**Kick-off: pipe-frame underwater ROV**

A university student team needs a small tethered ROV, an open pipe frame with thrusters and a forward camera, for a pool contest. We build one this year. The team drives, trims and mends it at the poolside, so propellers, guards and camera must be changeable there with hand tools. It must be cheap.

**It connects to the team's own equipment**
- Control box: 13.5 V DC, with four motor circuits fused at 2 A each. Three on-off reversing switches work them, so two circuits share a switch. There is no speed control.
- Tether: 10 m, three twisted cables, 10 mm across, already neutral in water. It brings a 0.34 mm² pair for each motor circuit, and three cores for 12 V and analogue video.

**Targets**
- Supply at the vehicle: 12 V, 70 W at most.
- Chlorinated pool, 5 m deep; IP68.
- Fits a 450 x 450 x 250 mm crate with the tether unplugged; under 3.5 kg.
- Rises by itself when the power is cut, and rights itself. One failed thruster must not capsize it.
- Lifts a slung load of 0.5 kg (weight in water).
- At least 0.3 m/s ahead, with the camera within 15° of level.
- The pilot aims the camera by tapping switches: a 0.3 s tap may turn the vehicle by 10° at most while the switch is held.
- No finger reaches a turning blade (ISO 13857).
- Survives a 50 N knock on any thruster's outer edge, and being hauled in by the tether with 100 N.
- Stands level on a tiled floor.

**Our side**

We are a small prototype workshop that works from stock material and prints plastic parts. A single vehicle pays for no moulds. Students do the assembly, so nothing may depend on skilled welding or on fitting parts by hand to close limits.

## Design

## What the pool and the control box settle

Five metres of water is only 0.05 MPa. The harder cases are a 50 N knock on a thruster, a 100 N haul and a 4.9 N slung load. The tether brings switched DC and no control signal, so the motors must run straight from it.

| Choice | Taken | Alternative | Why it loses |
|---|---|---|---|
| Flotation | sealed frame | flooded frame with foam | 2.6 m of pipe and fittings holds 0.95 litre of air; foam would have to replace it |
| Pipe | 26.7 mm | 21.3 mm | 0.5 litre less lift, under 0.2 kg saved, so righting ballast must go |
| | | 33.4 mm | 0.8 litre more; a neutral vehicle then passes 3.5 kg |
| Lift | two thrusters | one | about 3 N against 4.9 N needed |
| Drive | splayed 35° | parallel | a tap turns it too far (below) |
| Motor | brushed, direct | brushless | needs a controller and a signal on board |
| Camera | housing that opens | potted | can't be mended |

## A frame that floats, with its weight low

Two rings, 270 x 290 mm between pipe centres, stand 105 mm apart on four posts. Solvent cement joins and seals the ABS pipe and fittings. Nothing may be drilled into the frame, so everything is tied, clamped or cemented on.

The vehicle weighs 2.73 kg and displaces 2.76 litres, which leaves 30 g to bring it up. About 0.74 kg of its weight is stainless ballast: three bars at the nose, two side rods and a trim plate. Foam floats on the upper crossbars set the trim. The centre of gravity lies 16 mm under the centre of buoyancy, so the greatest righting moment is 2.73 x 9.81 x 0.016 = 0.43 N m.

The side rods are also the feet. Forked seats under the rails keep them from shifting. Their ties lie in grooves, 0.8 mm clear of the floor.

## Four thrusters on three switches

All four shafts use the same drive.

| Item | Value |
|---|---|
| Propeller needs | 0.016 N m at 6,400 rpm |
| Motor gives | 0.016 N m at 1.4 A; 0.062 N m stalled |
| Reducer | none |
| Bearings | two bronze bushes with thrust washers |
| Thrust | about 3 N through grille and guard (estimate) |

The shaft power is 0.016 x 670 rad/s = 10.7 W. A jammed propeller draws 13.5 / (2.4 + 1.06) = 3.9 A, which opens its 2 A fuse.

The lift pair shares a switch. It stands inside the upper rails, within 2 mm of the centre of gravity fore and aft. Opposite-handed propellers cancel their torques.

Parallel drive thrusters, 150 mm off the centreline, would turn the vehicle with 2 x 3 x 0.15 = 0.9 N m. I take the inertia with entrained water as 2 x 2.7 x 0.15² = 0.12 kg m². A 0.3 s tap then swings it 19°. Splayed 35°, the thrust lines pass 26 mm from the centre of gravity. That gives 0.16 N m and about 3°. The price is surge of 2 x 3 x cos 35° = 4.9 N instead of 6 N, and 3.4 N of sideways push in a turn.

## Keeping fingers out and knocks in hand

The propeller turns in a tapered duct between a printed grille and a steel mesh. The grille's 4 mm slots lie 2 mm behind the blades. The mesh has 4 mm openings, 6 mm ahead of them.

The duct's wall is 1.6 mm, thickened to 4 mm behind its two arms. A 50 N knock on the far rim acts 43 mm from the edge of the feet, and the screws stand 5 mm from that edge: 50 x 43 / 5 / 2 = 215 N in each screw.

The same knock tries to roll a lift thruster round its rail with 50 x 72 = 3,600 N mm. Ties alone would leave that to friction, so two keys cemented to the rail enter each saddle. Each drive cradle beds on both sockets of a lower rear elbow. Two pipes at right angles hold it without keys, but its splay can't be adjusted. Every mount has four 180 N ties.

## A camera that comes out forward

The camera board measures 43.6 mm over its rounded corners. A 1½ inch pipe has a bore of about 41 mm, so the housing is 2 inch pipe. Its acrylic window seals on an O-ring under a screwed bezel. At 5 m the window's bending stress is about 1.25 x 0.05 x 26² / 4² = 2.6 MPa. A slit clamp between the front crossbars holds the housing, which ends behind the frame's front.

## The haul bypasses the wires

The lift motors' leads run along the upper rails, and the drive motors' leads between the rear posts, to a 12-pole screw-locking connector with potted cups. Eleven poles are used. A 2 mm polyester lanyard ties the tether to the lower rear crossbar. The tether beside it has 8 mm of slack, and 100 N stretches the cord by about 3.4 mm, so the connector stays slack if the knots give less than 4.6 mm. Taken across the full 270 mm, the pipe sees 100 x 270 / 4 / 1,053 mm³ = 6.4 MPa.

## Making one of each

| Pieces | Material | Process | What it asks of the shape |
|---|---|---|---|
| Rails, crossbars, posts, stubs, camera tube | ABS pipe | sawn, faced | square ends, 0.8 mm lead-in |
| Saddles, cradles, keys, rod seats | ABS | filament printing | flat face down; keys and seats on end |
| Ducts, camera carrier | PETG | filament printing | ducts stand on the rim |
| Propellers, motor straps, camera clamp | PA12 | nylon powder printing | no supports under blades |
| Couplers | brass C360 | turned from hexagon bar | drive flats come with the bar |
| Camera cap, flange | ABS | turned; flange also milled | round forms |
| Bezel | acetal (POM) | turned, drilled | round form |
| Window | acrylic | laser, rim turned to 4 mm | sheet thickness varies |
| Guards | stainless spring steel 301 | laser | flat |
| Flat bars, trim plate | stainless steel 304 | laser | edges deburred for ties |
| Rods | stainless steel 304 | sawn, grooved | round bar |
| Floats | foam | milled | 5 mm inside radii |

Motors, fittings, camera, gland, connector, ties and screws are bought. The supply board is etched.

## Building and mending

1. Close the camera housing.
2. Cement tees, stubs and elbows to the crossbars. Join these by the posts, with the camera clamp shut in at the front.
3. Cement in the rails on a flat plate, then slide in the camera and tighten its clamp.
4. Build each thruster: motor, strap, duct, propeller, guard.
5. Cement the rail keys, using the saddles as jigs, and tie on thrusters and floats.
6. Fit the ballast; the side rods are the jigs for their seats.
7. Lay the leads, check each direction, pot the connector, hitch the lanyard and trim in water.

A guard comes off with four ties, and the propeller with one nut. Six screws open the camera. A new motor needs its leads cut and spliced.

## Check against the brief

| Target | Verdict |
|---|---|
| Crate | met: about 370 x 360 x 170 mm, or 400 x 395 x 190 over untrimmed tie tails, leads folded in, for 450 x 450 x 250 |
| Under 3.5 kg | met: 2.7 kg |
| 12 V, 70 W | not shown: 5.7 A, 68 W on an estimated propeller load; measure it, and cut the pitch if it draws more than 70 W |
| 5 m, IP68 | to be tested |
| Chlorinated water | open: 301 and 304 steel can pit; check them for the pool's chloride, or take 316 |
| Rises unpowered | about 30 g in hand with no load slung and a truly neutral tether; to be tested. With the 0.5 kg load it sinks: ask the team whether it must rise then, which needs a load release |
| Rights itself; one thruster failed | righting met, with up to 0.43 N m; one lift thruster gives 3 x 0.101 = 0.3 N m and heels it about 45°, short of capsizing, but its thrust is to be tested and the swing past 45° at a sudden start worked out |
| 0.5 kg load | slung from both lower rails, under the lift thrusters: 6 N against 4.9 N; thrust to be tested |
| 0.3 m/s | about 0.36 m/s with the whole outline taken as solid (drag coefficient 1.2), without tether drag, for which 1.5 N is left at 0.3 m/s; to be worked out and tested |
| Within 15° | about 8° of pitch at full thrust; to be tested |
| Tap under 10° | about 3°; to be tested |
| Fingers | met only at nominal size: ISO 13857 asks 2 mm from a slot of up to 4 mm, but 10 mm from a wider one; the grille's slots must be drawn narrower |
| 50 N knock | duct roots and inserts to be tested |
| 100 N haul | pipe met: 6.4 MPa, and ABS yields at about 40; knots to be tested |
| Level on tiles | as drawn, on two 208 mm rods; cement the frame on a flat plate, or it rocks |
| Poolside changes | met for propeller, guard and camera |
| Student assembly | met: no skilled welding, and saddles and rods are the jigs |
| Cheap | not costed; the parts list must be priced |

The main risk, which stays open, is the frame's single air space. One leaking joint can flood 0.95 litre, far more than the 30 g reserve, and the lanyard must then bring the vehicle up. Closed-cell foam in the pipes would keep most of that lift; weight and trim must be reworked for it.

design.py (build123d, millimetres) builds the pieces and their assembly, and ends with product, the parts list, where each made piece names the folder of its shop programs. Its other words: bodies: what moves as one, the first standing still; joins: how the copies of a body hold; joints: a tree, each at 0 in the pose drawn; flexible: thin and springy; cables: drawn only; order: each copy with the way it comes from, and how far; show: about six seconds of the product at work; in_place: wound, tied or threaded where it sits; yearly: how many are made in a year; spec: the ratings, loads, sizes and flows of such a product; drives: what moves each axis; tools: tool points with their payload; balances: it walks, flies, swims or balances. Part 1 of 2:

FILE: design.py
"""Tethered pipe-frame ROV with two lift thrusters, two splayed drive thrusters and a camera. x right, y forward, z up."""

import math
from collections import namedtuple

from build123d import *


# Frame: 3/4 inch class E ABS pipe (BS 5391) in solvent-weld sockets, sealed so that it is the main float
PIPE_D, PIPE_WALL, PIPE_LEAD = 26.7, 2.5, 0.8  # wall and lead-in
SOCKET_D, HUB_D, FITTING_D, FITTING_BORE = 26.8, 32.6, 29, 23  # 3/4 inch socket to BS 5392
SOCKET_DEPTH = 19.5  # stubs and camera clamp leave room for sockets up to 20.5 deep
ELBOW_R, TEE_STOP = 20, 14
WIDTH, LENGTH, HEIGHT, POST_X = 270, 290, 105, 60
RAIL_L = LENGTH - 2 * ELBOW_R
CROSSBAR_L = 2 * (POST_X - TEE_STOP)
STUB_L = WIDTH / 2 - ELBOW_R - POST_X - TEE_STOP
POST_L = HEIGHT - 2 * TEE_STOP
PIPE_R, HUB_R = PIPE_D / 2, HUB_D / 2
TEE_MOUTH_X = POST_X - TEE_STOP - SOCKET_DEPTH

# Cable ties; the strong ones carry the thrusters, the nose ballast and the side rods
Tie = namedtuple("Tie", "width thick head newtons")
LIGHT_TIE, STRONG_TIE = Tie(2.5, 1, 4, 80), Tie(3.6, 1.2, 5.4, 180)

# Ballast, stainless steel. The vehicle weighs 2.73 kg and displaces 2.76 litres. Its centre of gravity lies 7 ahead of the middle and 16 under
# the centre of buoyancy, and rights it with up to 0.44 N m; full ahead pitches it with 0.06 N m (8 degrees), one lift thruster alone heels it with 0.3.
# The three nose bars lie edge to edge on the front sockets, so that they can't close up and slacken their ties, which run in notches.
BAR_W, BAR_L, KEEL_T, NOSE_BAR_T = 16, 295, 5, 4
NOSE_ROD_D, NOSE_ROD_L = 8, 275
BALLAST_TIE_X = 104
NOTCH_W, NOTCH_DEPTH, ROD_GROOVE_W, ROD_GROOVE_D = 6, 2, 4.5, 6
NOSE_BAR_ANGLE = 2 * math.degrees(math.atan(BAR_W / 2 / HUB_R)) - 90  # from dead ahead, upward
NOSE_ROD_ANGLE = NOSE_BAR_ANGLE + math.degrees(math.asin((BAR_W + NOSE_ROD_D) / (HUB_D + NOSE_ROD_D)))
# The vehicle stands on the two side rods. Each has two grooves, in which its ties lie 0.8 clear of the floor. A forked seat,
# solvent-welded under the rail, reaches into each groove and keeps the rod from moving round the rail or along it.
SIDE_ROD_D, SIDE_ROD_L, SIDE_ROD_CHAMFER, SIDE_ROD_GAP, SIDE_TIE_Y, SIDE_GROOVE_W = 10, 208, 1, 1, 64, 8
ROD_SEAT_W, ROD_FORK_W, ROD_FORK_R, ROD_SEAT_RISE, ROD_SEAT_PLAY = 17, 11, 1, 2, 0.2
SIDE_ROD_DROP = PIPE_R + SIDE_ROD_GAP + SIDE_ROD_D / 2
TRIM_PLATE, TRIM_HOLE_D, TRIM_X = (24, 54, 6), 6, -7

LOW_Z = SIDE_ROD_DROP + SIDE_ROD_D / 2
MID_Z, TOP_Z, REAR_Y = LOW_Z + HEIGHT / 2, LOW_Z + HEIGHT, -LENGTH / 2

# Thruster: its own z runs from the motor's cap to the guard, its own x toward the pipe that carries it
CAP_D, CAP_H, CAP_TOP, CAP_TURN, WING = 41, 8, 2.5, -45, (3, 11, 5)
MOTOR_D, MOTOR_FACE, NOSE_D, NOSE_END = 36, 35, 16, 40
RIB_D, RIB_H = 40, 2
CAN_D, CAN_WALL, CAN_FROM, CAN_TO = 31, 1.2, 3.3, 33
MAGNET_BORE, MAGNET_FROM, MAGNET_L = 21.6, 13, 16
STACK_D, STACK_FROM, STACK_L, WINDING_D, WINDING_H = 20.6, 15, 12, 17, 3
COMMUTATOR_D, BUSH_D, BUSH_L, SEAL_D, SEAL_L = 7, 7, 3.5, 10, 4
SHAFT_D, SHAFT_FLAT, SHAFT_END, SHAFT_BORE = 3.17, 0.4, 47.5, 3.2  # 1/8 inch shaft
COUPLER_Z, COUPLER_AF, COUPLER_L, COUPLER_REAM, COUPLER_PILOT = 40.5, 11, 9.5, 7.2, 3.0
STUD_D, STUD_L, STUD_RELIEF = 4, 8.5, (3, 1.8)  # M4
SET_SCREW_Z, SET_SCREW_L = 4, 4  # M3 with thread locker, shut in by the propeller's hub
PROP_D, PROP_PITCH, PROP_BLADES, BLADE_Z = 43, 20, 2, 11.6  # it loads the motor to a quarter of its stall torque
PROP_HUB_D, PROP_HUB_L, PROP_WEB, NUT_WELL_D = 16, 15, 2, 12
BLADE = [(6.8, 7, 2.2), (10, 9, 1.8), (14, 10, 1.5), (18, 9, 1.3), (PROP_D / 2 - 0.2, 5, 1.1)]  # radius, chord, thickness
MOUNT_FROM, MOUNT_TO, SPLIT = 13, MOTOR_FACE, 0.5
STRAP_Z, STRAP_W, STRAP_T, STRAP_EAR, STRAP_SCREW_Y = 23, 10, 3, 4, 23.5
LUG_X, LUG_Y, LUG_D, LUG_FROM, LUG_TO = 10, 43, 10, 37.5, 44
PILOT_D, PILOT_DEPTH = 2.3, 9.5  # for thread-forming screws of 2.9
INSERT_HOLE, INSERT_DEPTH, M3_CLEAR, WASHER_T = 4, 7.5, 3.4, 0.5  # M3 heat-set insert
DUCT_END = 60  # all four have the length that motor, coupler and propeller need
DUCT_D, DUCT_TAPER, DUCT_WALL, RIM_D, RIM_H = 72, 10.5, 1.6, 76, 3
LIFT_DUCT_FROM, DUCT_NOTCH, HOOD_FROM, HOOD_EDGE = 34, 46, 4, 14
PAD_WALL, PAD_START, PAD_ARC, PAD_TO, PAD_RUN_OUT = 4, 50, 55, 49, 6  # the wall is thickened inward at the root of each arm, over so many degrees
GRILLE_BORE, GRILLE_HUB, GRILLE_T, GRILLE_SPOKES, SPOKE_W = 21, 26, 2.2, 6, 2.4  # inlet grille, behind the propeller
GRILLE_RINGS, GRILLE_SLOT, GRILLE_WEB = 3, 4, 1  # ISO 13857: slots of 4, 2 from the blades
BAND_FROM, BAND_TO, BAND_T = 46.5, 54.5, 0.4
GUARD_D, GUARD_T, MESH_PITCH, MESH_WEB, MESH_D = 73, 0.6, 4.8, 0.8, 70
GUARD_TIES, GUARD_TIE_R = 4, 33.8

# Lift thrusters, inside the upper rails, abreast of the centre of gravity
LIFT_Y, RAIL_OFF, RAIL_AT = 5, 34, 24
SADDLE_L, SADDLE_DEPTH, SADDLE_TIE_Y = 104, 25, (29.6, 36)
RAIL_KEY_Y, RAIL_KEY_L, RAIL_KEY_W, RAIL_KEY_H, RAIL_KEY_PLAY = 33, 12, 8, 5, 0.2  # two keys on each rail keep the saddle from rolling round it

# Drive thrusters, on the lower rear elbows. Their axes cross 46 ahead of the centre of gravity, so that
# one ahead and one astern turn the vehicle with 0.16 N m, toward the side that runs astern.
SPLAY, BEND_INBOARD, BEND_AT = 35, 8, 10  # the centre of the elbow's bend lies so far inboard of the thruster's axis, and so far along it
BEND_OFF = 38  # motor and ties clear the elbow
CRADLE_W, CRADLE_DEPTH, CRADLE_FROM, CRADLE_HEEL = 96, 32, -2, 14
CRADLE_TIE_ALONG, BRIDGE_T, BRIDGE_ANGLE = (3, 15), 1.6, 80  # two ties round each socket, each over a bridge in a tunnel

# Camera housing: its own z runs forward from the back of the cap; 2 inch schedule 40 ABS pipe
CAMERA_Y, TUBE_D, TUBE_WALL, TUBE_SOCKET = 50, 60.3, 3.91, 60.4
TUBE_L = 83  # window, bezel and screws stay behind the frame's front
END_D, END_L, END_FLOOR, END_R, GLAND_D = 70, 32, 8, 7, 12  # gland M12 x 1.5
GLAND_SEAL, GLAND_SQUEEZE = (16, 1.5), 0.3  # sealing washer
FLANGE_D, FLANGE_SOCKET, FLANGE_BODY, FLANGE_BORE = 74, 26, 12, 47
SEAT_D, SEAT_DEPTH, CARRIER_T, KEY_W, KEY_DEPTH = 50, 2.2, 2, 3, 2.5
ORING_ID, ORING_CORD, GROOVE_W, GROOVE_DEPTH = 53, 2, 2.6, 1.5
# Cast acrylic sheet of 5 comes 4.1 to 5.9 thick (ISO 7823-1), so the window's rim is turned to 4 +-0.05 from its sealing face. The bezel then
# always clamps it on the flange, 0.1 to 0.3 short of landing, and the O-ring is squeezed by 25%. The clear middle stays under the bezel's top.
WINDOW_D, WINDOW_SHEET, WINDOW_T, WINDOW_CLEAR_D, WINDOW_ROOT_R, WINDOW_PLAY = 60, 5, 4, 50, 0.4, 0.4
BEZEL_D, BEZEL_LIP, BEZEL_GAP, BEZEL_BORE, BEZEL_PCD, BEZEL_SCREWS = 78, 2.4, 0.2, 52, 67, 6
BEZEL_TAP, BEZEL_DRILL = 7.5, 9.5
CAMERA_BOARD, CAMERA_HOLES, LENS_D, CARRIER_POST, SPACER_L = 32, 28, 14, 16, 9
BOARD_D, BOARD_FLAT, BOARD_T, M2_CLEAR = 46, 20, 1.6, 2.2  # the camera's lead passes the flat
BOARD_INLET, BOARD_OUTLET = (0, -14), (0, 16)
CLAMP_W, CLAMP_BORE, CLAMP_RING, CLAMP_FOOT = FLANGE_SOCKET + FLANGE_BODY, FLANGE_D + 0.2, 3.4, 16
CLAMP_GAP, CLAMP_EAR, EAR_W, CLAMP_BOLT_X, NUT_POCKET = 2, 8, 12, 43.5, (5.7, 3.5)
CLAMP_BOLT_Z = CLAMP_FOOT / 2 - CLAMP_W + EAR_W / 2  # aft of the tees, where a driver reaches it from above
TUBE_END = END_FLOOR + TUBE_L
FLANGE_FACE = TUBE_END + FLANGE_BODY
CAMERA_AT = FLANGE_FACE - SEAT_DEPTH - CARRIER_POST
BOARD_AT = CAMERA_AT - BOARD_T - SPACER_L

# Trim floats on the upper crossbars; under and top count from the pipe's axis, x from the middle of the bar
Float = namedtuple("Float", "length width under top edge pinch x")
LARGE_FLOAT = Float(length=46, width=46, under=8, top=28, edge=5, pinch=6, x=16)
SMALL_FLOAT = Float(length=32, width=24, under=10, top=24, edge=3, pinch=3.5, x=24)
SMALL_FLOAT_LEAN, WAIST_SLOPE, FLOAT_BALL_R = 48, 25, 5

# Wiring
LEAD_D, CAMERA_CABLE_D, STRAND_D, STAY_D, SLEEVE_D, SLEEVE_L = 1.8, 3.5, 4.4, 1.6, 8, 18
SLEEVE_Y, LEAD_TIE_Y, LEAD_X, CORNER_TIE_X, CORNER_LEAD_OFF = -58, -90, WIDTH / 2 - 4, 100, 2
PLUG_D, PLUG_L, PLUG_NOSE, JACK_D, JACK_L = 16, 28, (12, 15), 15, 45  # screw-locking connector, size 2, with fixed shells
LOCK_D, LOCK_L, LOCK_FLUTES = 18, 19, 12
LOCK_THREAD_D, LOCK_PITCH, LOCK_THREAD_L, LOCK_NECK_D, LOCK_LIP, LOCK_PLAY = 15, 1, 7, 13, 2, 0.2  # M15 x 1
CUP_D, CUP_DEPTH = 12.4, 10  # both halves have a solder cup at the back, which is filled with epoxy
LEAD_CIRCLE, STRAND_CIRCLE, STRAND_LAY = 7.6, 5.6, 54
STRANDS = [(0, CAMERA_CABLE_D), (120, STRAND_D), (240, STRAND_D)]  # the tether's three twisted cables: where each starts, and its diameter
PLUG_AT, PLUG_HEADING, PLUG_BEND, PLUG_TIE_AT, BUNDLE_TIE_Z = (-20, -190), 222, 22, 14, 35
TETHER_R, TETHER_TIES_AT, HITCH_TIE_AT = (STRAND_CIRCLE + STRAND_D) / 2, (16, 88), 128  # places on the tether count from the socket's back

# The lanyard, of braided polyester, carries the haul from the tether to the lower rear crossbar, past the connector. Between its hitch and the
# socket the tether lies in a bow with 8 of slack; a haul of 100 N stretches the cord beside it by 2%, or 3.4, so the connector stays slack.
LANYARD_D, LANYARD_X, LANYARD_PITCH, BAR_TURNS, HITCH_TURNS = 2, 17, 2.2, 2, 5
BOW_L, BOW_H = 108, 20

BASE = (Align.CENTER, Align.CENTER, Align.MIN)
HANG = (Align.CENTER, Align.CENTER, Align.MAX)


def polar(radius, angle):
    return radius * math.cos(math.radians(angle)), radius * math.sin(math.radians(angle))


def duct_r(z):
    """Outer radius of a duct's cone."""
    return DUCT_D / 2 - (DUCT_END - z) * math.tan(math.radians(DUCT_TAPER))


def profile(points, plane=Plane.XZ):
    with BuildSketch(plane) as sketch:
        Polygon(*points, align=None)
    return sketch.sketch


def ring(outer, inner, start, end):
    """Section of a plain ring about z, from its diameters."""
    return profile([(inner / 2, start), (outer / 2, start), (outer / 2, end), (inner / 2, end)])


# ---------------------------------------------------------------- frame

def pipe(length, diameter=PIPE_D, wall=PIPE_WALL):
    with BuildPart() as part:
        with BuildSketch():
            Circle(diameter / 2)
            Circle(diameter / 2 - wall, mode=Mode.SUBTRACT)
        extrude(amount=length)
        chamfer(part.edges().filter_by(GeomType.CIRCLE).group_by(SortBy.RADIUS)[-1], PIPE_LEAD)
    return part.part


def make_rail():
    return pipe(RAIL_L)


def make_crossbar():
    return pipe(CROSSBAR_L)


def make_stub():
    return pipe(STUB_L)


def make_post():
    return pipe(POST_L)


def socket():
    """Solvent-weld socket for 3/4 inch pipe, along z from the pipe's stop."""
    with BuildPart() as part:
        revolve(profile([(FITTING_BORE / 2, -1.5), (FITTING_D / 2, -1.5), (HUB_R, 0), (HUB_R, SOCKET_DEPTH - 0.6), (HUB_R - 0.6, SOCKET_DEPTH),
                         (SOCKET_D / 2 + 0.6, SOCKET_DEPTH), (SOCKET_D / 2, SOCKET_DEPTH - 0.6), (SOCKET_D / 2, 0), (FITTING_BORE / 2, 0)]), Axis.Z)
    return part.part


def make_elbow():
    """The pipes' axes meet at the origin and leave along x and y."""
    hub = socket()
    with BuildPart() as part:
        with BuildSketch(Plane.YZ.offset(ELBOW_R)):
            Circle(FITTING_D / 2 - 0.3)
            Circle(FITTING_BORE / 2 + 0.2, mode=Mode.SUBTRACT)
        revolve(axis=Axis((ELBOW_R, ELBOW_R, 0), (0, 0, -1)), revolution_arc=90)
        with Locations(Location((ELBOW_R, 0, 0), (0, 90, 0)), Location((0, ELBOW_R, 0), (-90, 0, 0))):
            add(hub)
    return part.part


def make_tee():
    """Run along x, branch along z."""
    hub, reach = socket(), TEE_STOP - 0.5
    with BuildPart() as part:
        Cylinder(FITTING_D / 2 + 0.2, 2 * reach, rotation=(0, 90, 0))
        Cylinder(FITTING_D / 2 - 0.2, reach, align=BASE)
        with Locations(Location((TEE_STOP, 0, 0), (0, 90, 0)), Location((-TEE_STOP, 0, 0), (0, -90, 0)), Location((0, 0, TEE_STOP))):
            add(hub)
            Cylinder(SOCKET_D / 2, SOCKET_DEPTH, align=BASE, mode=Mode.SUBTRACT)
        Cylinder(FITTING_BORE / 2 + 0.2, 2 * TEE_STOP, rotation=(0, 90, 0), mode=Mode.SUBTRACT)
        Cylinder(FITTING_BORE / 2 - 0.2, TEE_STOP, align=BASE, mode=Mode.SUBTRACT)
    return part.part


# ---------------------------------------------------------------- motor cartridge, one bought unit

def make_motor_case():
    with BuildPart() as part:
        revolve(profile([(CAN_D / 2, CAN_FROM), (MOTOR_D / 2, CAN_FROM), (MOTOR_D / 2, MOUNT_FROM - RIB_H), (RIB_D / 2, MOUNT_FROM - RIB_H),
                         (RIB_D / 2, MOUNT_FROM), (MOTOR_D / 2, MOUNT_FROM), (MOTOR_D / 2, MOTOR_FACE - 1.5), (MOTOR_D / 2 - 1.5, MOTOR_FACE),
                         (NOSE_D / 2 + 2, MOTOR_FACE), (NOSE_D / 2, MOTOR_FACE + 2), (NOSE_D / 2, NOSE_END), (SEAL_D / 2, NOSE_END),
                         (SEAL_D / 2, NOSE_END - SEAL_L), (BUSH_D / 2, NOSE_END - SEAL_L), (BUSH_D / 2, CAN_TO), (CAN_D / 2, CAN_TO)]), Axis.Z)
    return part.part


def make_motor_cap():
    with BuildPart() as part:
        Cylinder(CAP_D / 2, CAP_H, align=BASE)
        fillet(part.edges().sort_by(Axis.Z)[0], 1.5)
        with Locations((0, 0, CAP_TOP)):
            Cylinder(MOTOR_D / 2, CAP_H, align=BASE, mode=Mode.SUBTRACT)
        with BuildSketch(Plane.YZ):  # finger wings
            with Locations(*[(side * (CAP_D - WING[1] - 1) / 2, 1.5 - (WING[2] + 1.5) / 2) for side in (-1, 1)]):
                RectangleRounded(WING[1], WING[2] + 1.5, 2)
        extrude(amount=WING[0] / 2, both=True)
        Cylinder(4.5, 2, align=HANG)  # potted lead exit
    return part.part


def make_cap_gasket():
    with BuildPart() as part:
        revolve(ring(MOTOR_D, CAN_D, CAP_TOP, CAN_FROM), Axis.Z)
    return part.part


def make_motor_can():
    with BuildPart() as part:
        revolve(ring(CAN_D, BUSH_D, CAN_FROM, CAN_TO), Axis.Z)
        revolve(ring(CAN_D - 2 * CAN_WALL, 0, CAN_FROM, CAN_TO - CAN_WALL), Axis.Z, mode=Mode.SUBTRACT)
    return part.part


def make_end_bell():
    with BuildPart() as part:
        revolve(ring(CAN_D - 2 * CAN_WALL, BUSH_D, CAP_TOP, CAN_FROM + BUSH_L), Axis.Z)
        with Locations(*[(0, side * 11, CAN_FROM + BUSH_L) for side in (-1, 1)]):  # brush holders
            Box(6, 4, 4.5, align=BASE)
    return part.part


def make_magnet():
    with BuildPart() as part:
        revolve(ring(CAN_D - 2 * CAN_WALL, MAGNET_BORE, MAGNET_FROM, MAGNET_FROM + MAGNET_L), Axis.Z, 130)
    return part.part


def make_brush():
    with BuildPart() as part:
        with Locations((0, (COMMUTATOR_D / 2 + 9) / 2, CAN_FROM + BUSH_L + 1.2)):
            Box(3, 9 - COMMUTATOR_D / 2, 3, align=BASE)
    return part.part


def make_motor_bush():
    with BuildPart() as part:
        revolve(ring(BUSH_D, SHAFT_BORE, 0, BUSH_L), Axis.Z)
    return part.part


def make_shaft_seal():
    with BuildPart() as part:
        revolve(profile([(SHAFT_D / 2, 0), (SEAL_D / 2, 0), (SEAL_D / 2, SEAL_L), (SEAL_D / 2 - 1.2, SEAL_L), (SEAL_D / 2 - 1.2, 1.2),
                         (SHAFT_D / 2 + 1, 1.2), (SHAFT_D / 2 + 0.8, SEAL_L - 0.5), (SHAFT_D / 2, SEAL_L - 0.5)]), Axis.Z)
    return part.part


def make_armature():
    rear, front = CAN_FROM + BUSH_L + 0.1, CAN_TO - CAN_WALL - 0.1
    with BuildPart() as part:
        with BuildSketch(Plane.XY.offset(STACK_FROM)):  # five-pole stack
            Circle(STACK_D / 2)
            with PolarLocations(STACK_D / 2, 5):
                Rectangle(3, 1.6, mode=Mode.SUBTRACT)
        extrude(amount=STACK_L)
        revolve(ring(WINDING_D, 0, STACK_FROM - WINDING_H, STACK_FROM + STACK_L + WINDING_H), Axis.Z)
        revolve(ring(COMMUTATOR_D, 0, rear + 0.5, STACK_FROM), Axis.Z)
        revolve(ring(BUSH_D - 1, 0, rear, front), Axis.Z)  # thrust washers
        revolve(ring(SHAFT_D, 0, CAN_FROM, SHAFT_END), Axis.Z)
        with Locations((SHAFT_D - SHAFT_FLAT, 0, COUPLER_Z + 0.5)):
            Box(SHAFT_D, SHAFT_D, COUPLER_L, align=BASE, mode=Mode.SUBTRACT)
    return part.part


# ---------------------------------------------------------------- thruster

def make_coupler():
    """The bore takes the motor's 1/8 inch shaft; the hexagon drives the propeller."""
    relief_d, relief_l = STUD_RELIEF
    end, pilot_end = COUPLER_L + STUD_L, COUPLER_REAM + 0.6
    with BuildPart() as part:
        with BuildSketch():
            RegularPolygon(COUPLER_AF / 2, 6, major_radius=False)
        extrude(amount=COUPLER_L)
        revolve(profile([(0, COUPLER_L), (relief_d / 2, COUPLER_L), (relief_d / 2, COUPLER_L + relief_l), (STUD_D / 2, COUPLER_L + relief_l),
                         (STUD_D / 2, end - 0.5), (STUD_D / 2 - 0.5, end), (0, end)]), Axis.Z)
        revolve(profile([(0, 0), (SHAFT_BORE / 2 + 0.3, 0), (SHAFT_BORE / 2, 0.3), (SHAFT_BORE / 2, COUPLER_REAM), (COUPLER_PILOT / 2, COUPLER_REAM),
                         (COUPLER_PILOT / 2, pilot_end), (0, pilot_end + 0.3 * COUPLER_PILOT)]), Axis.Z, mode=Mode.SUBTRACT)
        with BuildSketch(Plane.XZ):  # M3 set screw
            with Locations((0, SET_SCREW_Z)):
                Circle(1.5)
        extrude(amount=COUPLER_AF, mode=Mode.SUBTRACT)
    return part.part


def make_left_propeller():
    with BuildPart() as blade:
        for radius, chord, thick in BLADE:
            with BuildSketch(Plane.YZ.offset(radius)):
                with Locations((0, BLADE_Z)):
                    Ellipse(chord / 2, thick / 2, rotation=-math.degrees(math.atan(PROP_PITCH / (2 * math.pi * radius))))
        loft()
    with BuildPart() as part:
        revolve(ring(PROP_HUB_D, STUD_D + 0.3, 0.5, PROP_HUB_L), Axis.Z)
        fillet(part.edges().filter_by(GeomType.CIRCLE).group_by(SortBy.RADIUS)[-1], 0.8)
        revolve(ring(NUT_WELL_D, 0, COUPLER_L + PROP_WEB, PROP_HUB_L), Axis.Z, mode=Mode.SUBTRACT)
        with PolarLocations(0, PROP_BLADES):
            add(blade.part)
        with BuildSketch():
            RegularPolygon(COUPLER_AF / 2 + 0.1, 6, major_radius=False, rotation=30)
        extrude(amount=COUPLER_L, mode=Mode.SUBTRACT)
        revolve(profile([(0, 0.5), (COUPLER_AF / 2 + 1.1, 0.5), (COUPLER_AF / 2 - 0.2, 1.8), (0, 1.8)]), Axis.Z, mode=Mode.SUBTRACT)
    return part.part


def other_hand(piece):
    with BuildPart() as part:
        add(piece)
        mirror(about=Plane.XZ, mode=Mode.REPLACE)
    return part.part


def make_right_propeller():
    return other_hand(make_left_propeller())


def motor_seat():
    """What both mounts have cut away: the motor's bed with its lead-in, pilots for the strap's screws and holes for two inserts."""
    with BuildPart() as part:
        revolve(profile([(0, CRADLE_FROM), (CAP_D / 2 + 0.5, CRADLE_FROM), (CAP_D / 2 + 0.5, MOUNT_FROM), (MOTOR_D / 2 + 0.5, MOUNT_FROM), (MOTOR_D / 2, MOUNT_FROM + 0.5),
                         (MOTOR_D / 2, MOUNT_TO), (0, MOUNT_TO)]), Axis.Z)
        with BuildSketch(Plane.YZ.offset(SPLIT)):
            with Locations((STRAP_SCREW_Y, STRAP_Z), (-STRAP_SCREW_Y, STRAP_Z)):
                Circle(PILOT_D / 2)
        extrude(amount=PILOT_DEPTH)
        with Locations((LUG_X, LUG_Y, MOUNT_TO), (LUG_X, -LUG_Y, MOUNT_TO)):
            Cylinder(INSERT_HOLE / 2, INSERT_DEPTH, align=HANG)
    return part.part


def make_rail_key():
    """Solvent-welded to the rail, whose axis is z, with the saddle as its jig."""
    with BuildPart() as part:
        with BuildSketch() as section:
            Rectangle(PIPE_R + RAIL_KEY_H, RAIL_KEY_W, align=(Align.MAX, Align.CENTER))
            chamfer(section.vertices().group_by(Axis.X)[0], 0.8)
            Circle(PIPE_R, mode=Mode.SUBTRACT)
        extrude(amount=RAIL_KEY_L / 2, both=True)
    return part.part


def make_lift_saddle():
    seat = motor_seat()
    with BuildPart() as part:
        with BuildSketch(Plane.XY.offset(MOUNT_FROM)):
            with Locations(((SPLIT + SADDLE_DEPTH) / 2, 0)):
                RectangleRounded(SADDLE_DEPTH - SPLIT, SADDLE_L, 7)
        extrude(amount=MOUNT_TO - MOUNT_FROM)
        fillet(part.edges().group_by(Axis.Z)[0], 1.5)
        with Locations((RAIL_OFF, 0, RAIL_AT)):  # bed for the 3/4 inch rail
            Cylinder(PIPE_R, 2 * SADDLE_L, rotation=(90, 0, 0), mode=Mode.SUBTRACT)
        with Locations((RAIL_OFF, RAIL_KEY_Y, RAIL_AT), (RAIL_OFF, -RAIL_KEY_Y, RAIL_AT)):  # pockets for the rail's keys
            Box(PIPE_R + RAIL_KEY_H + 0.5, RAIL_KEY_L + 2 * RAIL_KEY_PLAY, RAIL_KEY_W + RAIL_KEY_PLAY, align=(Align.MAX, Align.CENTER, Align.CENTER), mode=Mode.SUBTRACT)
        add(seat, mode=Mode.SUBTRACT)
    return part.part


def hub_plane(leg, along):
    """In the right drive thruster: the plane across the elbow's socket for the rail (leg 1) or the stub (leg -1), y up."""
    angle = SPLAY if leg > 0 else SPLAY - 90
    ahead, across = polar(1, angle)
    way, outward = Vector(0, across, -ahead), Vector(0, ahead, across) * leg
    return Plane(Vector(BEND_OFF, -BEND_INBOARD, BEND_AT) + outward * ELBOW_R + way * along, x_dir=Vector(-1, 0, 0).cross(way), z_dir=way)


def make_right_cradle():
    """One deep bed on each of the elbow's sockets sets the splay; the heel reaches forward along both pipes, so that a knock doesn't tip it."""
    seat, side = motor_seat(), CRADLE_W / 2
    bridge_r, reach = HUB_R + BRIDGE_T, polar(2 * HUB_R, 90 - BRIDGE_ANGLE / 2)
    with BuildSketch() as bridge:
        Circle(bridge_r)
        Polygon((0, 0), reach, (-reach[0], reach[1]), align=None, mode=Mode.INTERSECT)
    with BuildPart() as part:
        with BuildSketch(Plane.XY.offset(CRADLE_FROM)) as block:
            Polygon((SPLIT, -side), (19, -side), (CRADLE_DEPTH, 6 - side), (CRADLE_DEPTH, side - 6), (19, side), (SPLIT, side), align=None)
            fillet(block.vertices(), 4)
        extrude(amount=MOUNT_TO - CRADLE_FROM)
        extrude(profile([(SPLIT, CRADLE_FROM), (CRADLE_HEEL, CRADLE_FROM), (SPLIT, MOUNT_FROM)]), amount=CRADLE_W, both=True, mode=Mode.SUBTRACT)
        for leg, radius, length in ((1, HUB_R, SOCKET_DEPTH + 1.5), (1, PIPE_R, CRADLE_W), (-1, HUB_R, CRADLE_W)):  # beds for sockets and rail
            with BuildSketch(hub_plane(leg, -2)):
                Circle(radius)
            extrude(amount=length + 2, mode=Mode.SUBTRACT)
        with BuildSketch(hub_plane(1, 0)):  # room for the bend
            Circle(FITTING_D / 2 + 0.5)
        revolve(axis=Axis((BEND_OFF, -BEND_INBOARD, BEND_AT), (1, 0, 0)), revolution_arc=90, mode=Mode.SUBTRACT)
        for leg in (-1, 1):  # tunnels for the ties
            for along in CRADLE_TIE_ALONG:
                with BuildSketch(hub_plane(leg, along)):
                    Circle(bridge_r + STRONG_TIE.thick + 0.6)
                    add(bridge.sketch, mode=Mode.SUBTRACT)
                extrude(amount=STRONG_TIE.width / 2 + 0.4, both=True, mode=Mode.SUBTRACT)
        add(seat, mode=Mode.SUBTRACT)
    return part.part


def make_left_cradle():
    return other_hand(make_right_cradle())


def make_motor_strap():
    """Two screws draw it across a gap of 1 onto the motor."""
    with BuildPart() as part:
        with BuildSketch(Plane.XY.offset(STRAP_Z - STRAP_W / 2)):
            Circle(MOTOR_D / 2 + STRAP_T)
            RectangleRounded(2 * (SPLIT + STRAP_EAR), 2 * STRAP_SCREW_Y + 8, 1)
            Circle(MOTOR_D / 2, mode=Mode.SUBTRACT)
            split(bisect_by=Plane.YZ.offset(-SPLIT), keep=Keep.BOTTOM)
        extrude(amount=STRAP_W)
        with Locations((0, STRAP_SCREW_Y, STRAP_Z), (0, -STRAP_SCREW_Y, STRAP_Z)):
            Cylinder(M3_CLEAR / 2, 4 * STRAP_EAR, rotation=(0, 90, 0), mode=Mode.SUBTRACT)
    return part.part


def duct_bore():
    """The inside of a duct. It leaves a pad behind each arm, which spreads a knock into the wall and runs out short of the guard's ties."""
    pad_end = PAD_TO + PAD_RUN_OUT
    pad = [(duct_r(z) - inward, z) for inward, z in ((0, LIFT_DUCT_FROM), (PAD_WALL, LIFT_DUCT_FROM), (PAD_WALL, PAD_TO), (DUCT_WALL, pad_end), (0, pad_end))]
    with BuildPart() as part:
        revolve(profile([(0, 0), (duct_r(0) - DUCT_WALL, 0), (DUCT_D / 2 - DUCT_WALL, DUCT_END), (0, DUCT_END)]), Axis.Z)
        for angle in (PAD_START, -PAD_START - PAD_ARC):
            revolve(profile(pad, Plane.XZ.rotated((0, 0, angle))), Axis.Z, PAD_ARC, mode=Mode.SUBTRACT)
    return part.part


def duct(start, edge):
    """A tapered tub that runs back to start and is cut away along edge. Between grille and guard its wall is whole, so that no finger reaches the propeller."""
    bore = duct_bore()
    with BuildPart() as part:
        revolve(profile([(0, DUCT_END), (0, start), (duct_r(start), start), (duct_r(DUCT_END - RIM_H), DUCT_END - RIM_H),
                         (RIM_D / 2, DUCT_END - RIM_H), (RIM_D / 2, DUCT_END)]), Axis.Z)
        fillet(part.edges().filter_by(GeomType.CIRCLE).group_by(SortBy.RADIUS)[-1].sort_by(Axis.Z)[0], 1.2)
        extrude(profile([*edge, (LUG_X + LUG_D / 2 + 1, LUG_FROM), (LUG_X + LUG_D + 2, DUCT_NOTCH), (RIM_D, DUCT_NOTCH), (RIM_D, 0)]),
                amount=RIM_D, both=True, mode=Mode.SUBTRACT)
        with BuildSketch(Plane.XY.offset(LUG_FROM)):  # arms that bridge the saddle's ties, and their feet
            with Locations((LUG_X, 0)):
                SlotCenterToCenter(2 * LUG_Y, LUG_D, rotation=90)
        extrude(amount=LUG_TO - LUG_FROM)
        with Locations((LUG_X, LUG_Y, MOUNT_TO), (LUG_X, -LUG_Y, MOUNT_TO)):
            Cylinder(LUG_D / 2, LUG_FROM - MOUNT_TO, align=BASE)
            Cylinder(M3_CLEAR / 2, LUG_TO - MOUNT_TO, align=BASE, mode=Mode.SUBTRACT)
        add(bore, mode=Mode.SUBTRACT)
        with BuildSketch(Plane.XY.offset(DUCT_NOTCH)):  # inlet grille
            for k in range(GRILLE_RINGS, 0, -1):
                Circle(GRILLE_HUB / 2 + k * (GRILLE_SLOT + GRILLE_WEB))
                Circle(GRILLE_HUB / 2 + k * (GRILLE_SLOT + GRILLE_WEB) - GRILLE_WEB, mode=Mode.SUBTRACT)
            Circle(GRILLE_HUB / 2)
            with PolarLocations(0, GRILLE_SPOKES, 30):
                Rectangle(duct_r(DUCT_NOTCH) - DUCT_WALL / 2, SPOKE_W, align=(Align.MIN, Align.CENTER))
            Circle(GRILLE_BORE / 2, mode=Mode.SUBTRACT)
        extrude(amount=GRILLE_T)
        with Locations((0, 0, DUCT_END - RIM_H)):  # slots for the guard's ties
            with PolarLocations(DUCT_D / 2, GUARD_TIES):
                Box(8, LIGHT_TIE.width + 1, LIGHT_TIE.thick + 0.8, align=HANG, mode=Mode.SUBTRACT)
    return part.part


def make_lift_duct():
    return duct(LIFT_DUCT_FROM, [(-2, 0), (-2, LUG_FROM)])


def make_drive_duct():
    return duct(HOOD_FROM, [(-HOOD_EDGE, 0), (-HOOD_EDGE, DUCT_NOTCH), (-2, DUCT_NOTCH), (LUG_X - LUG_D / 2 - 1, LUG_FROM)])


def make_tape_band():
    with BuildPart() as part:
        revolve(profile([(duct_r(BAND_FROM), BAND_FROM), (duct_r(BAND_FROM) + BAND_T, BAND_FROM), (duct_r(BAND_TO) + BAND_T, BAND_TO), (duct_r(BAND_TO), BAND_TO)]), Axis.Z)
    return part.part


def make_guard():
    count = 2 * round(MESH_D / MESH_PITCH / 2) + 1
    with BuildSketch() as cells:
        with Locations(Rotation(0, 0, 45)):
            with GridLocations(MESH_PITCH, MESH_PITCH, count, count):
                Rectangle(MESH_PITCH - MESH_WEB, MESH_PITCH - MESH_WEB)
        Circle(MESH_D / 2, mode=Mode.INTERSECT)
    with BuildPart() as part:
        with BuildSketch():
            Circle(GUARD_D / 2)
            add([cell for cell in cells.faces() if cell.area > 4], mode=Mode.SUBTRACT)
        extrude(amount=GUARD_T)
    return part.part


# ---------------------------------------------------------------- camera

def make_camera_tube():
    return pipe(TUBE_L, TUBE_D, TUBE_WALL)


def make_camera_cap():
    """Socket for 2 inch pipe; M12 x 1.5 for the gland."""
    with BuildPart() as part:
        Cylinder(END_D / 2, END_L, align=BASE)
        fillet(part.edges().sort_by(Axis.Z)[0], END_R)
        with Locations((0, 0, END_FLOOR)):
            Cylinder(TUBE_SOCKET / 2, END_L, align=BASE, mode=Mode.SUBTRACT)
        chamfer(part.edges().group_by(Axis.Z)[-1], PIPE_LEAD)
        Cylinder(GLAND_D / 2, END_FLOOR, align=BASE, mode=Mode.SUBTRACT)
    return part.part


def make_camera_flange():
    """The window's face is at z = 0; the socket for 2 inch pipe lies below."""
    back = -FLANGE_BODY - FLANGE_SOCKET
    with BuildPart() as part:
        revolve(profile([(SEAT_D / 2, 0), (SEAT_D / 2, -SEAT_DEPTH), (FLANGE_BORE / 2, -SEAT_DEPTH), (FLANGE_BORE / 2, -FLANGE_BODY),
                         (TUBE_SOCKET / 2, -FLANGE_BODY), (TUBE_SOCKET / 2, back), (FLANGE_D / 2, back), (FLANGE_D / 2, 0)]), Axis.Z)
        chamfer(part.edges().group_by(Axis.Z)[0], PIPE_LEAD)
        chamfer(part.edges().group_by(Axis.Z)[-1], 0.3)
        revolve(ring(ORING_ID + 2 * GROOVE_W, ORING_ID, -GROOVE_DEPTH, 0), Axis.Z, mode=Mode.SUBTRACT)
        with BuildSketch(Plane.XY.offset(-SEAT_DEPTH)):  # keyway for the carrier
            with Locations((SEAT_D / 2 - KEY_W, 0)):
                SlotOverall(2 * KEY_W - 0.2, KEY_W)
        extrude(amount=-KEY_DEPTH, mode=Mode.SUBTRACT)
        with PolarLocations(BEZEL_PCD / 2, BEZEL_SCREWS):  # M3
            Cylinder(1.5, BEZEL_TAP, align=HANG, mode=Mode.SUBTRACT)
            Cylinder(1.25, BEZEL_DRILL, align=HANG, mode=Mode.SUBTRACT)
    return part.part


def make_window():
    """The sealing face at z = 0 and the clear middle stay as cast; the rim is turned to thickness."""
    with BuildPart() as part:
        Cylinder(WINDOW_D / 2, WINDOW_SHEET, align=BASE)
        revolve(ring(WINDOW_D, WINDOW_CLEAR_D, WINDOW_T, WINDOW_SHEET), Axis.Z, mode=Mode.SUBTRACT)
        fillet(part.edges().filter_by(GeomType.CIRCLE).group_by(Axis.Z)[1].sort_by(SortBy.RADIUS)[0], WINDOW_ROOT_R)
    return part.part


def make_bezel():
    """It guards the window's edge and presses it on the O-ring; z = 0 is the flange's face. Its rim stops the housing against the clamp."""
    recess, top = (WINDOW_D + WINDOW_PLAY) / 2, WINDOW_T + BEZEL_LIP
    with BuildPart() as part:
        revolve(profile([(recess, BEZEL_GAP), (BEZEL_D / 2, BEZEL_GAP), (BEZEL_D / 2, top), (BEZEL_BORE / 2, top), (BEZEL_BORE / 2, WINDOW_T), (recess, WINDOW_T)]), Axis.Z)
        chamfer(part.edges().group_by(Axis.Z)[-1], PIPE_LEAD)
        chamfer(part.edges().group_by(Axis.Z)[0].sort_by(SortBy.RADIUS)[0], 0.3)
        with PolarLocations(BEZEL_PCD / 2, BEZEL_SCREWS):
            Cylinder(M3_CLEAR / 2, top, align=BASE, mode=Mode.SUBTRACT)
    return part.part


def make_camera_carrier():
    """It lies on the floor of the flange's seat at z = 0, and the window keeps it in."""
    with BuildPart() as part:
        with BuildSketch():
            Circle(SEAT_D / 2 - 0.2)
            Circle(LENS_D / 2 + 1, mode=Mode.SUBTRACT)
        extrude(amount=CARRIER_T)
        with Locations((SEAT_D / 2 - 0.4 - (KEY_W - 0.5) / 2, 0, 0)):  # key
            Cylinder((KEY_W - 0.5) / 2, KEY_DEPTH - 0.5, align=HANG)
        with Locations((0, 0, -CARRIER_POST)):
            with GridLocations(CAMERA_HOLES, CAMERA_HOLES, 2, 2):  # posts with holes for M2 inserts
                Cylinder(3.2, CARRIER_POST, align=BASE)
                Cylinder(1.5, 5.5, align=BASE, mode=Mode.SUBTRACT)
    return part.part


def make_camera():
    with BuildPart() as part:
        with BuildSketch():
            RectangleRounded(CAMERA_BOARD, CAMERA_BOARD, 2)
            with GridLocations(CAMERA_HOLES, CAMERA_HOLES, 2, 2):
                Circle(M2_CLEAR / 2, mode=Mode.SUBTRACT)
        extrude(amount=-BOARD_T)
        Box(16, 16, 8, align=BASE)
        Cylinder(LENS_D / 2, CARRIER_POST + 1, align=BASE)
        with Locations((0, 0, CARRIER_POST + 1)):
            Cone(3, 5.5, 1, align=HANG, mode=Mode.SUBTRACT)
        with Locations((0, -12, -BOARD_T)):  # socket
            Box(8, 5, 4, align=HANG)
    return part.part


def make_supply_board():
    with BuildPart() as part:
        with BuildSketch():
            Circle(BOARD_D / 2)
            split(bisect_by=Plane.XZ.offset(-BOARD_FLAT))
            with GridLocations(CAMERA_HOLES, CAMERA_HOLES, 2, 2):
                Circle(M2_CLEAR / 2, mode=Mode.SUBTRACT)
        extrude(amount=BOARD_T)
    return part.part


def make_camera_clamp():
    """A slit collar whose feet are shut in between the front crossbars and their tees; z = 0 is the crossbars' plane.
    With its bolt eased, the housing slides out forward."""
    front, ear = CLAMP_FOOT / 2, CLAMP_GAP / 2 + CLAMP_EAR
    back = HEIGHT / 2 - math.sqrt(PIPE_R ** 2 - (front - 1) ** 2)
    with BuildPart() as part:
        with Locations((0, 0, front)):
            Cylinder(CLAMP_BORE / 2 + CLAMP_RING, CLAMP_W, align=HANG)
        with BuildSketch():  # feet
            RectangleRounded(2 * (TEE_MOUTH_X - 1.5), 2 * back, 1)
        extrude(amount=front, both=True)
        with BuildSketch(Plane.XY.offset(CLAMP_BOLT_Z)):  # ears
            with Locations((-CLAMP_BOLT_X + 2.5, 0)):
                RectangleRounded(15, 2 * ear, 1)
        extrude(amount=EAR_W / 2, both=True)
        Cylinder(CLAMP_BORE / 2, 2 * CLAMP_W, mode=Mode.SUBTRACT)
        chamfer([edge for edge in part.edges().filter_by(GeomType.CIRCLE) if math.isclose(edge.radius, CLAMP_BORE / 2)], 0.5)
        with Locations((-CLAMP_BOLT_X, 0, CLAMP_BOLT_Z)):
            Box(CLAMP_BOLT_X, CLAMP_GAP, 2 * CLAMP_W, mode=Mode.SUBTRACT)
            Cylinder(M3_CLEAR / 2, 2 * ear, rotation=(90, 0, 0), mode=Mode.SUBTRACT)
        with BuildSketch(Plane.XZ.offset(ear)):  # pocket that holds the nut
            with Locations((-CLAMP_BOLT_X, CLAMP_BOLT_Z)):
                RegularPolygon(NUT_POCKET[0] / 2, 6, major_radius=False, rotation=30)
        extrude(amount=-NUT_POCKET[1], mode=Mode.SUBTRACT)
        with GridLocations(0, HEIGHT, 1, 2):
            Cylinder(PIPE_R, 2 * POST_X, rotation=(0, 90, 0), mode=Mode.SUBTRACT)
        with Locations((LARGE_FLOAT.x, HEIGHT / 2, 0), (-SMALL_FLOAT.x, HEIGHT / 2, 0)):  # ways for the floats' ties
            Cylinder(PIPE_R + LIGHT_TIE.thick + 0.6, LIGHT_TIE.head + 1, rotation=(0, 90, 0), mode=Mode.SUBTRACT)
    return part.part


# ---------------------------------------------------------------- floats and ballast

def float_step(size):
    """Where, along a float, the bed for the pipe widens for the tee's socket."""
    return TEE_MOUTH_X - size.x - 0.5


def float_plan(size):
    end, side = size.length / 2, size.width / 2
    with BuildSketch() as plan:
        Polygon((-end, -side), (0, size.pinch - side), (end, -side), (end, side), (0, side - size.pinch), (-end, side), align=None)
        fillet(plan.vertices(), size.edge + 2)
    return plan.sketch


def trim_float(size):
    """Two lobes of foam with a waist for the tie; the pipe's axis is x, and +x lies on the tee."""
    length, step = size.length, float_step(size)
    blend = math.sqrt(FLOAT_BALL_R ** 2 - (FLOAT_BALL_R - HUB_R + PIPE_R) ** 2)
    root = size.top - size.pinch + FLOAT_BALL_R * (1 - 1 / math.cos(math.radians(WAIST_SLOPE)))
    flank, rise = polar(length, WAIST_SLOPE)
    with BuildPart() as part:
        extrude(Pos(0, 0, size.under) * float_plan(size), amount=size.top - size.under)
        fillet(part.edges().group_by(Axis.Z)[-1], size.edge)
        with BuildSketch(Plane.XZ) as waist:
            Polygon((0, root), (flank, root + rise), (-flank, root + rise), align=None)
            fillet(waist.vertices().sort_by(Axis.Y)[0], FLOAT_BALL_R)
        extrude(amount=size.width, both=True, mode=Mode.SUBTRACT)
        with BuildSketch():
            with BuildLine():
                Polyline((step, HUB_R), (length, HUB_R), (length, 0), (-length, 0), (-length, PIPE_R), (step - blend, PIPE_R))
                RadiusArc((step - blend, PIPE_R), (step, HUB_R), FLOAT_BALL_R)
            make_face()
        revolve(axis=Axis.X, mode=Mode.SUBTRACT)
    return part.part


def make_large_float():
    return trim_float(LARGE_FLOAT)


def make_small_float():
    return trim_float(SMALL_FLOAT)


def flat_bar(thickness):
    with BuildPart() as part:
        with BuildSketch():
            RectangleRounded(BAR_L, BAR_W, 1)
            with GridLocations(2 * BALLAST_TIE_X, BAR_W, 2, 2):  # notches for the ties
                RectangleRounded(NOTCH_W, 2 * NOTCH_DEPTH, 1, mode=Mode.SUBTRACT)
        extrude(amount=thickness)
    return part.part


def make_keel_bar():
    return flat_bar(KEEL_T)


def make_nose_bar():
    return flat_bar(NOSE_BAR_T)


def ballast_rod(diameter, length, tie_at, groove_w):
    with BuildPart() as part:
        Cylinder(diameter / 2, length)
        for z in (-tie_at, tie_at):  # grooves for the ties
            revolve(ring(diameter, ROD_GROOVE_D, z - groove_w / 2, z + groove_w / 2), Axis.Z, mode=Mode.SUBTRACT)
    return part.part


def make_nose_rod():
    return ballast_rod(NOSE_ROD_D, NOSE_ROD_L, BALLAST_TIE_X, ROD_GROOVE_W)


def make_side_rod():
    """Its ends are chamfered, so that they ride over the joints of a tiled floor."""
    rod = ballast_rod(SIDE_ROD_D, SIDE_ROD_L, SIDE_TIE_Y, SIDE_GROOVE_W)
    with BuildPart() as part:
        add(rod)
        ends = part.edges().filter_by(GeomType.CIRCLE).sort_by(Axis.Z)
        chamfer([ends[0], ends[-1]], SIDE_ROD_CHAMFER)
    return part.part


def make_rod_seat():
    """Solvent-welded under the rail, whose axis is z, with the rod as its jig. Its fork takes the root of the rod's groove."""
    top, tip = ROD_SEAT_RISE - PIPE_R, -SIDE_ROD_DROP
    with BuildPart() as part:
        with BuildSketch() as section:
            Polygon((-ROD_FORK_W / 2, tip), (ROD_FORK_W / 2, tip), (ROD_FORK_W / 2, tip + 2 * ROD_FORK_R), (ROD_SEAT_W / 2, top),
                    (-ROD_SEAT_W / 2, top), (-ROD_FORK_W / 2, tip + 2 * ROD_FORK_R), align=None)
            fillet(section.vertices().group_by(Axis.Y)[0], ROD_FORK_R)
            Circle(PIPE_R, mode=Mode.SUBTRACT)
            with Locations((0, tip - ROD_SEAT_PLAY / 2)):
                Circle((ROD_GROOVE_D + ROD_SEAT_PLAY) / 2, mode=Mode.SUBTRACT)
            chamfer(section.vertices().group_by(Axis.Y)[0].sort_by(Axis.X)[1:3], 0.4)
        extrude(amount=SIDE_GROOVE_W / 2 - ROD_SEAT_PLAY, both=True)
    return part.part


def make_trim_plate():
    with BuildPart() as part:
        with BuildSketch():
            RectangleRounded(TRIM_PLATE[0], TRIM_PLATE[1], 2)
            with GridLocations(0, PIPE_D + LIGHT_TIE.thick, 1, 2):
                Circle(TRIM_HOLE_D / 2, mode=Mode.SUBTRACT)
        extrude(amount=TRIM_PLATE[2])
    return part.part


# ---------------------------------------------------------------- cable ties

def taut(bundle, grow):
    """The outline of a band drawn tight round circles (x, y, radius), listed anticlockwise."""
    if len(bundle) == 1:
        with BuildSketch() as sketch:
            with Locations(bundle[0][:2]):
                Circle(bundle[0][2] + grow)
        return sketch.sketch
    pairs = list(zip(bundle, bundle[1:] + bundle[:1]))
    normals = [math.degrees(math.atan2(b[1] - a[1], b[0] - a[0]) - math.acos(max(-1, min(1, (a[2] - b[2]) / math.dist(a[:2], b[:2]))))) for a, b in pairs]
    on = lambda c, angle: Vector(c[:2]) + Vector(polar(c[2] + grow, angle))
    with BuildSketch() as sketch:
        with BuildLine():
            for (a, b), before, after in zip(pairs, normals[-1:] + normals, normals):
                if a[2] + grow > 0:
                    ThreePointArc(on(a, before), on(a, before + (after - before) % 360 / 2), on(a, after))
                if (on(a, after) - on(b, after)).length > 1e-4:
                    Line(on(a, after), on(b, after))
        make_face()
    return sketch.sketch


def cable_tie(bundle, head_on, head_angle, tail=2, size=LIGHT_TIE):
    inner, outer = taut(bundle, 0), taut(bundle, size.thick)
    x, y, radius = bundle[head_on]
    with BuildPart() as part:
        extrude(outer, amount=size.width / 2, both=True)
        with Locations(Location((x, y, 0), head_angle)):
            with Locations((radius + 0.2, 0, 0)):
                Box(size.head - 1, size.head, size.head, align=(Align.MIN, Align.CENTER, Align.CENTER))
                Box(size.head + tail, size.thick, size.width, align=(Align.MIN, Align.CENTER, Align.CENTER))
        extrude(inner, amount=size.head, both=True, mode=Mode.SUBTRACT)
    return part.part


def make_saddle_tie():
    """A knock of 50 N on the duct's rim pulls each of the four with 65 N."""
    return cable_tie([(RAIL_OFF, RAIL_AT, PIPE_R), (SPLIT, MOUNT_TO, 0), (SPLIT + 1.5, MOUNT_FROM + 1.5, 1.5)], 0, -35, 0, STRONG_TIE)


def make_cradle_tie():
    """A knock of 50 N on the duct's rim pulls each of the four with less than 90 N."""
    across, high = polar(HUB_R + BRIDGE_T, 90 - BRIDGE_ANGLE / 2)
    return cable_tie([(0, 0, HUB_R), (across, high, 0), (0, 0, HUB_R + BRIDGE_T), (-across, high, 0)], 0, -60, 0, STRONG_TIE)


def make_guard_tie():
    back, front = DUCT_END - RIM_H, DUCT_END + GUARD_T
    return cable_tie([(GUARD_TIE_R, back, 0), (RIM_D / 2, back, 0), (RIM_D / 2, DUCT_END, 0), (GUARD_D / 2, front, 0), (GUARD_TIE_R, front, 0)], 3, 80, 0)


def float_tie(size, head_angle, tail, on_pipe=False):
    half, high = size.width / 2 - size.pinch + 0.3, size.top - size.pinch
    skirt = [(half, size.under, 0)] if half > PIPE_R else []
    bundle = [(0, 0, PIPE_R), *skirt, (half - 2, high - 2, 2), (2 - half, high - 2, 2), *[(-x, y, r) for x, y, r in skirt]]
    return cable_tie(bundle, 0 if on_pipe else 1 + len(skirt), head_angle, tail)


def make_rear_float_tie():
    return float_tie(LARGE_FLOAT, 20, 22)


def make_front_float_tie():
    return float_tie(LARGE_FLOAT, 85, 32)


def make_small_float_tie():
    return float_tie(SMALL_FLOAT, 60, 0)


def make_long_float_tie():
    return float_tie(SMALL_FLOAT, -10, 54, on_pipe=True)

def make_ballast_tie():
    corners = [Vector(HUB_R + thickness, side * (BAR_W / 2 - NOTCH_DEPTH)).rotate(Axis.Z, angle)
               for thickness, angle in ((KEEL_T, -90), (NOSE_BAR_T, NOSE_BAR_ANGLE)) for side in (-1, 1)]
    rod = (*polar(HUB_R + NOSE_ROD_D / 2, NOSE_ROD_ANGLE), ROD_GROOVE_D / 2)
    return cable_tie([(0, 0, HUB_R), *[(corner.X, corner.Y, 0) for corner in corners], rod], 0, 70, 22, STRONG_TIE)


def rod_tie(head_angle, tail):
    """Round the rail, over the seat's fork and through the rod's groove."""
    across, high = ROD_FORK_W / 2 - ROD_FORK_R, ROD_FORK_R - SIDE_ROD_DROP
    bundle = [(0, 0, PIPE_R), (-across, high, ROD_FORK_R), (0, -SIDE_ROD_DROP, ROD_GROOVE_D / 2), (across, high, ROD_FORK_R)]
    return cable_tie(bundle, 0, head_angle, tail, STRONG_TIE)


def make_rod_tie():
    return rod_tie(-20, 0)


def make_long_rod_tie():
    return rod_tie(188, 62)


def make_plate_tie():
    under = -PIPE_R - TRIM_PLATE[2]
    return cable_tie([(0, 0, PIPE_R), (-PIPE_R, under, 0), (PIPE_R, under, 0)], 0, 170)


def make_lead_tie():
    return cable_tie([(0, 0, PIPE_R), (LEAD_X - WIDTH / 2, PIPE_R + 0.6, LEAD_D + 0.2)], 0, -15)


def make_corner_tie():
    return cable_tie([(0, 0, HUB_R), (CORNER_LEAD_OFF, HUB_R + 0.6, LEAD_D + 0.2)], 0, -15)


def make_bundle_tie():
    """It gathers the motors' leads round the camera cable above the plug."""
    return cable_tie([(0, 0, (LEAD_CIRCLE + LEAD_D) / 2 + 0.2)], 0, -90, 0)


def lanyard_tie(radius, head_on, head_angle):
    return cable_tie([(0, 0, radius), (0, -radius - LANYARD_D / 2, LANYARD_D / 2)], head_on, head_angle, 0)


def make_plug_tie():
    """It hangs the plug's fixed shell on the lanyard, clear of the lock ring, and slips on the cord at 25 N."""
    return lanyard_tie(PLUG_D / 2, 1, -90)


def make_tether_tie():
    """Two of them keep the tether's lay from opening in its bow."""
    return cable_tie([(0, 0, TETHER_R)], 0, -30, 0)


def make_hitch_tie():
    """It seizes the lanyard's tail, so that the hitch can't work loose"""
    return lanyard_tie(TETHER_R, 0, 60)


# ---------------------------------------------------------------- other bought parts

def screw(d, length, head_d, head_h, key):
    with BuildPart() as part:
        Cylinder(head_d / 2, head_h, align=BASE)
        fillet(part.edges().sort_by(Axis.Z)[-1], head_h / 6)
        Cylinder(d / 2, length, align=HANG)
        with BuildSketch(Plane.XY.offset(head_h)):
            RegularPolygon(key / 2, 6, major_radius=False)
        extrude(amount=-head_h / 2, mode=Mode.SUBTRACT)
    return part.part


def make_bezel_screw():
    with BuildPart() as part:
        with BuildSketch(Plane.XZ):
            with BuildLine():
                Polyline((1.15, 1.65), (0, 1.65), (0, -12), (1.5, -12), (1.5, 0), (2.85, 0), (2.85, 0.25))
                RadiusArc((2.85, 0.25), (1.15, 1.65), -3.3)
            make_face()
        revolve(axis=Axis.Z)
        with BuildSketch(Plane.XY.offset(1.65)):
            RegularPolygon(1, 6, major_radius=False)
        extrude(amount=-1, mode=Mode.SUBTRACT)
    return part.part


def make_strap_screw():
    with BuildPart() as part:
        Cylinder(2.8, 2.4, align=BASE)
        fillet(part.edges().sort_by(Axis.Z)[-1], 1.2)
        revolve(profile([(0, 0), (0, -13), (0.5, -13), (1.45, -11), (1.45, 0)]), Axis.Z)
        with BuildSketch(Plane.XY.offset(2.4)):
            Rectangle(3, 0.7)
            Rectangle(0.7, 3)
        extrude(amount=-1.4, mode=Mode.SUBTRACT)
    return part.part


def locknut(d, flats, hexagon, height):
    with BuildPart() as part:
        with BuildSketch():
            RegularPolygon(flats / 2, 6, major_radius=False)
        extrude(amount=hexagon)
        Cylinder(flats / 2 - 0.2, height, align=BASE)
        Cylinder(d / 2, height, align=BASE, mode=Mode.SUBTRACT)
    return part.part


def sleeve(outer, inner, start, end):
    with BuildPart() as part:
        revolve(ring(outer, inner, start, end), Axis.Z)
    return part.part


def make_set_screw():
    with BuildPart() as part:
        revolve(profile([(0, 0), (0, -SET_SCREW_L), (1.15, -SET_SCREW_L), (1.5, 0.35 - SET_SCREW_L), (1.5, 0)]), Axis.Z)
        with BuildSketch():
            RegularPolygon(0.75, 6, major_radius=False)
        extrude(amount=-1.2, mode=Mode.SUBTRACT)
    return part.part


def make_o_ring():
    with BuildPart() as part:
        Torus((ORING_ID + ORING_CORD) / 2, ORING_CORD / 2)
    return part.part


def make_gland():
    with BuildPart() as part:
        with BuildSketch():
            RegularPolygon(7.5, 6, major_radius=False)
        extrude(amount=3.5)
        revolve(profile([(0, -8), (GLAND_D / 2, -8), (GLAND_D / 2, 5.5), (8.35, 5.5), (8.35, 16), (7.95, 17.1), (6, 22), (0, 22)]), Axis.Z)
        Cylinder(CAMERA_CABLE_D / 2 + 0.1, 50, mode=Mode.SUBTRACT)
    return part.part


def make_splice_sleeve():
    with BuildPart() as part:
        Cylinder(SLEEVE_D / 2, SLEEVE_L)
        fillet(part.edges().filter_by(GeomType.CIRCLE), 1.2)
        Cylinder(LEAD_D + 0.2, SLEEVE_L, mode=Mode.SUBTRACT)
    return part.part


def make_tether_plug():
    nose_r, face, tip = PLUG_NOSE[0] / 2, PLUG_L + LOCK_THREAD_L, PLUG_L + PLUG_NOSE[1]
    with BuildPart() as part:
        revolve(profile([(0, CUP_DEPTH), (CUP_D / 2, CUP_DEPTH), (CUP_D / 2, 0), (PLUG_D / 2 - 1, 0), (PLUG_D / 2 - 0.5, 8), (PLUG_D / 2, 8), (PLUG_D / 2, PLUG_L),
                         (LOCK_THREAD_D / 2, PLUG_L), (LOCK_THREAD_D / 2, face), (nose_r, face), (nose_r, tip - 0.5), (nose_r - 0.5, tip), (0, tip)]), Axis.Z)
    return part.part


def make_tether_socket():
    """z = 0 is the plug's shoulder."""
    bore_r, depth = PLUG_NOSE[0] / 2 + 0.02, PLUG_NOSE[1] + 0.2
    with BuildPart() as part:
        revolve(profile([(0, depth), (bore_r, depth), (bore_r, LOCK_THREAD_L), (JACK_D / 2, LOCK_THREAD_L), (JACK_D / 2, LOCK_L + LOCK_PLAY),
                         (JACK_D / 2 - 0.5, JACK_L), (CUP_D / 2, JACK_L), (CUP_D / 2, JACK_L - CUP_DEPTH), (0, JACK_L - CUP_DEPTH)]), Axis.Z)
        revolve(ring(LOCK_D, LOCK_NECK_D, LOCK_L - LOCK_LIP, LOCK_L + LOCK_PLAY), Axis.Z, mode=Mode.SUBTRACT)  # groove for the lock ring's lip
    return part.part


def make_lock_ring():
    """Captive on the socket, it screws onto the plug and draws the two together, so that no pull or snag parts them."""
    with BuildPart() as part:
        revolve(ring(LOCK_D, LOCK_NECK_D + LOCK_PLAY, LOCK_PLAY, LOCK_L), Axis.Z)
        chamfer(part.edges().filter_by(GeomType.CIRCLE).group_by(SortBy.RADIUS)[-1], 0.5)
        revolve(ring(LOCK_THREAD_D, 0, 0, LOCK_THREAD_L), Axis.Z, mode=Mode.SUBTRACT)
        revolve(ring(JACK_D + LOCK_PLAY, 0, LOCK_THREAD_L, LOCK_L - LOCK_LIP), Axis.Z, mode=Mode.SUBTRACT)
        with PolarLocations(LOCK_D / 2 + 0.6, LOCK_FLUTES, 180 / LOCK_FLUTES):  # flutes for the fingers
            Cylinder(1.2, LOCK_L, align=BASE, mode=Mode.SUBTRACT)
    return part.part


def potting(wires):
    """Epoxy, poured into a solder cup: it covers the contacts and seals round each of the wires (x, y, diameter)."""
    with BuildPart() as part:
        with BuildSketch():
            Circle(CUP_D / 2)
            for x, y, diameter in wires:
                with Locations((x, y)):
                    Circle(diameter / 2, mode=Mode.SUBTRACT)
        extrude(amount=CUP_DEPTH)
    return part.part


def lead_pin(k):
    """Where the k-th of the eight motor leads enters the plug: up and across."""
    return polar(LEAD_CIRCLE / 2, 45 * (k + 0.5))


def make_plug_potting():
    return potting([(0, 0, CAMERA_CABLE_D), *[(*lead_pin(k), LEAD_D) for k in range(8)]])


def make_socket_potting():
    return potting([(*polar(STRAND_CIRCLE / 2, phase), diameter) for phase, diameter in STRANDS])


# ---------------------------------------------------------------- places

SIDES, ENDS, LEVELS = (-1, 1), (-1, 1), (LOW_Z, TOP_Z)  # left and right; rear and front; lower and upper ring


def frame(origin, x_dir, z_dir):
    return Location(Plane(origin, x_dir=x_dir, z_dir=z_dir))
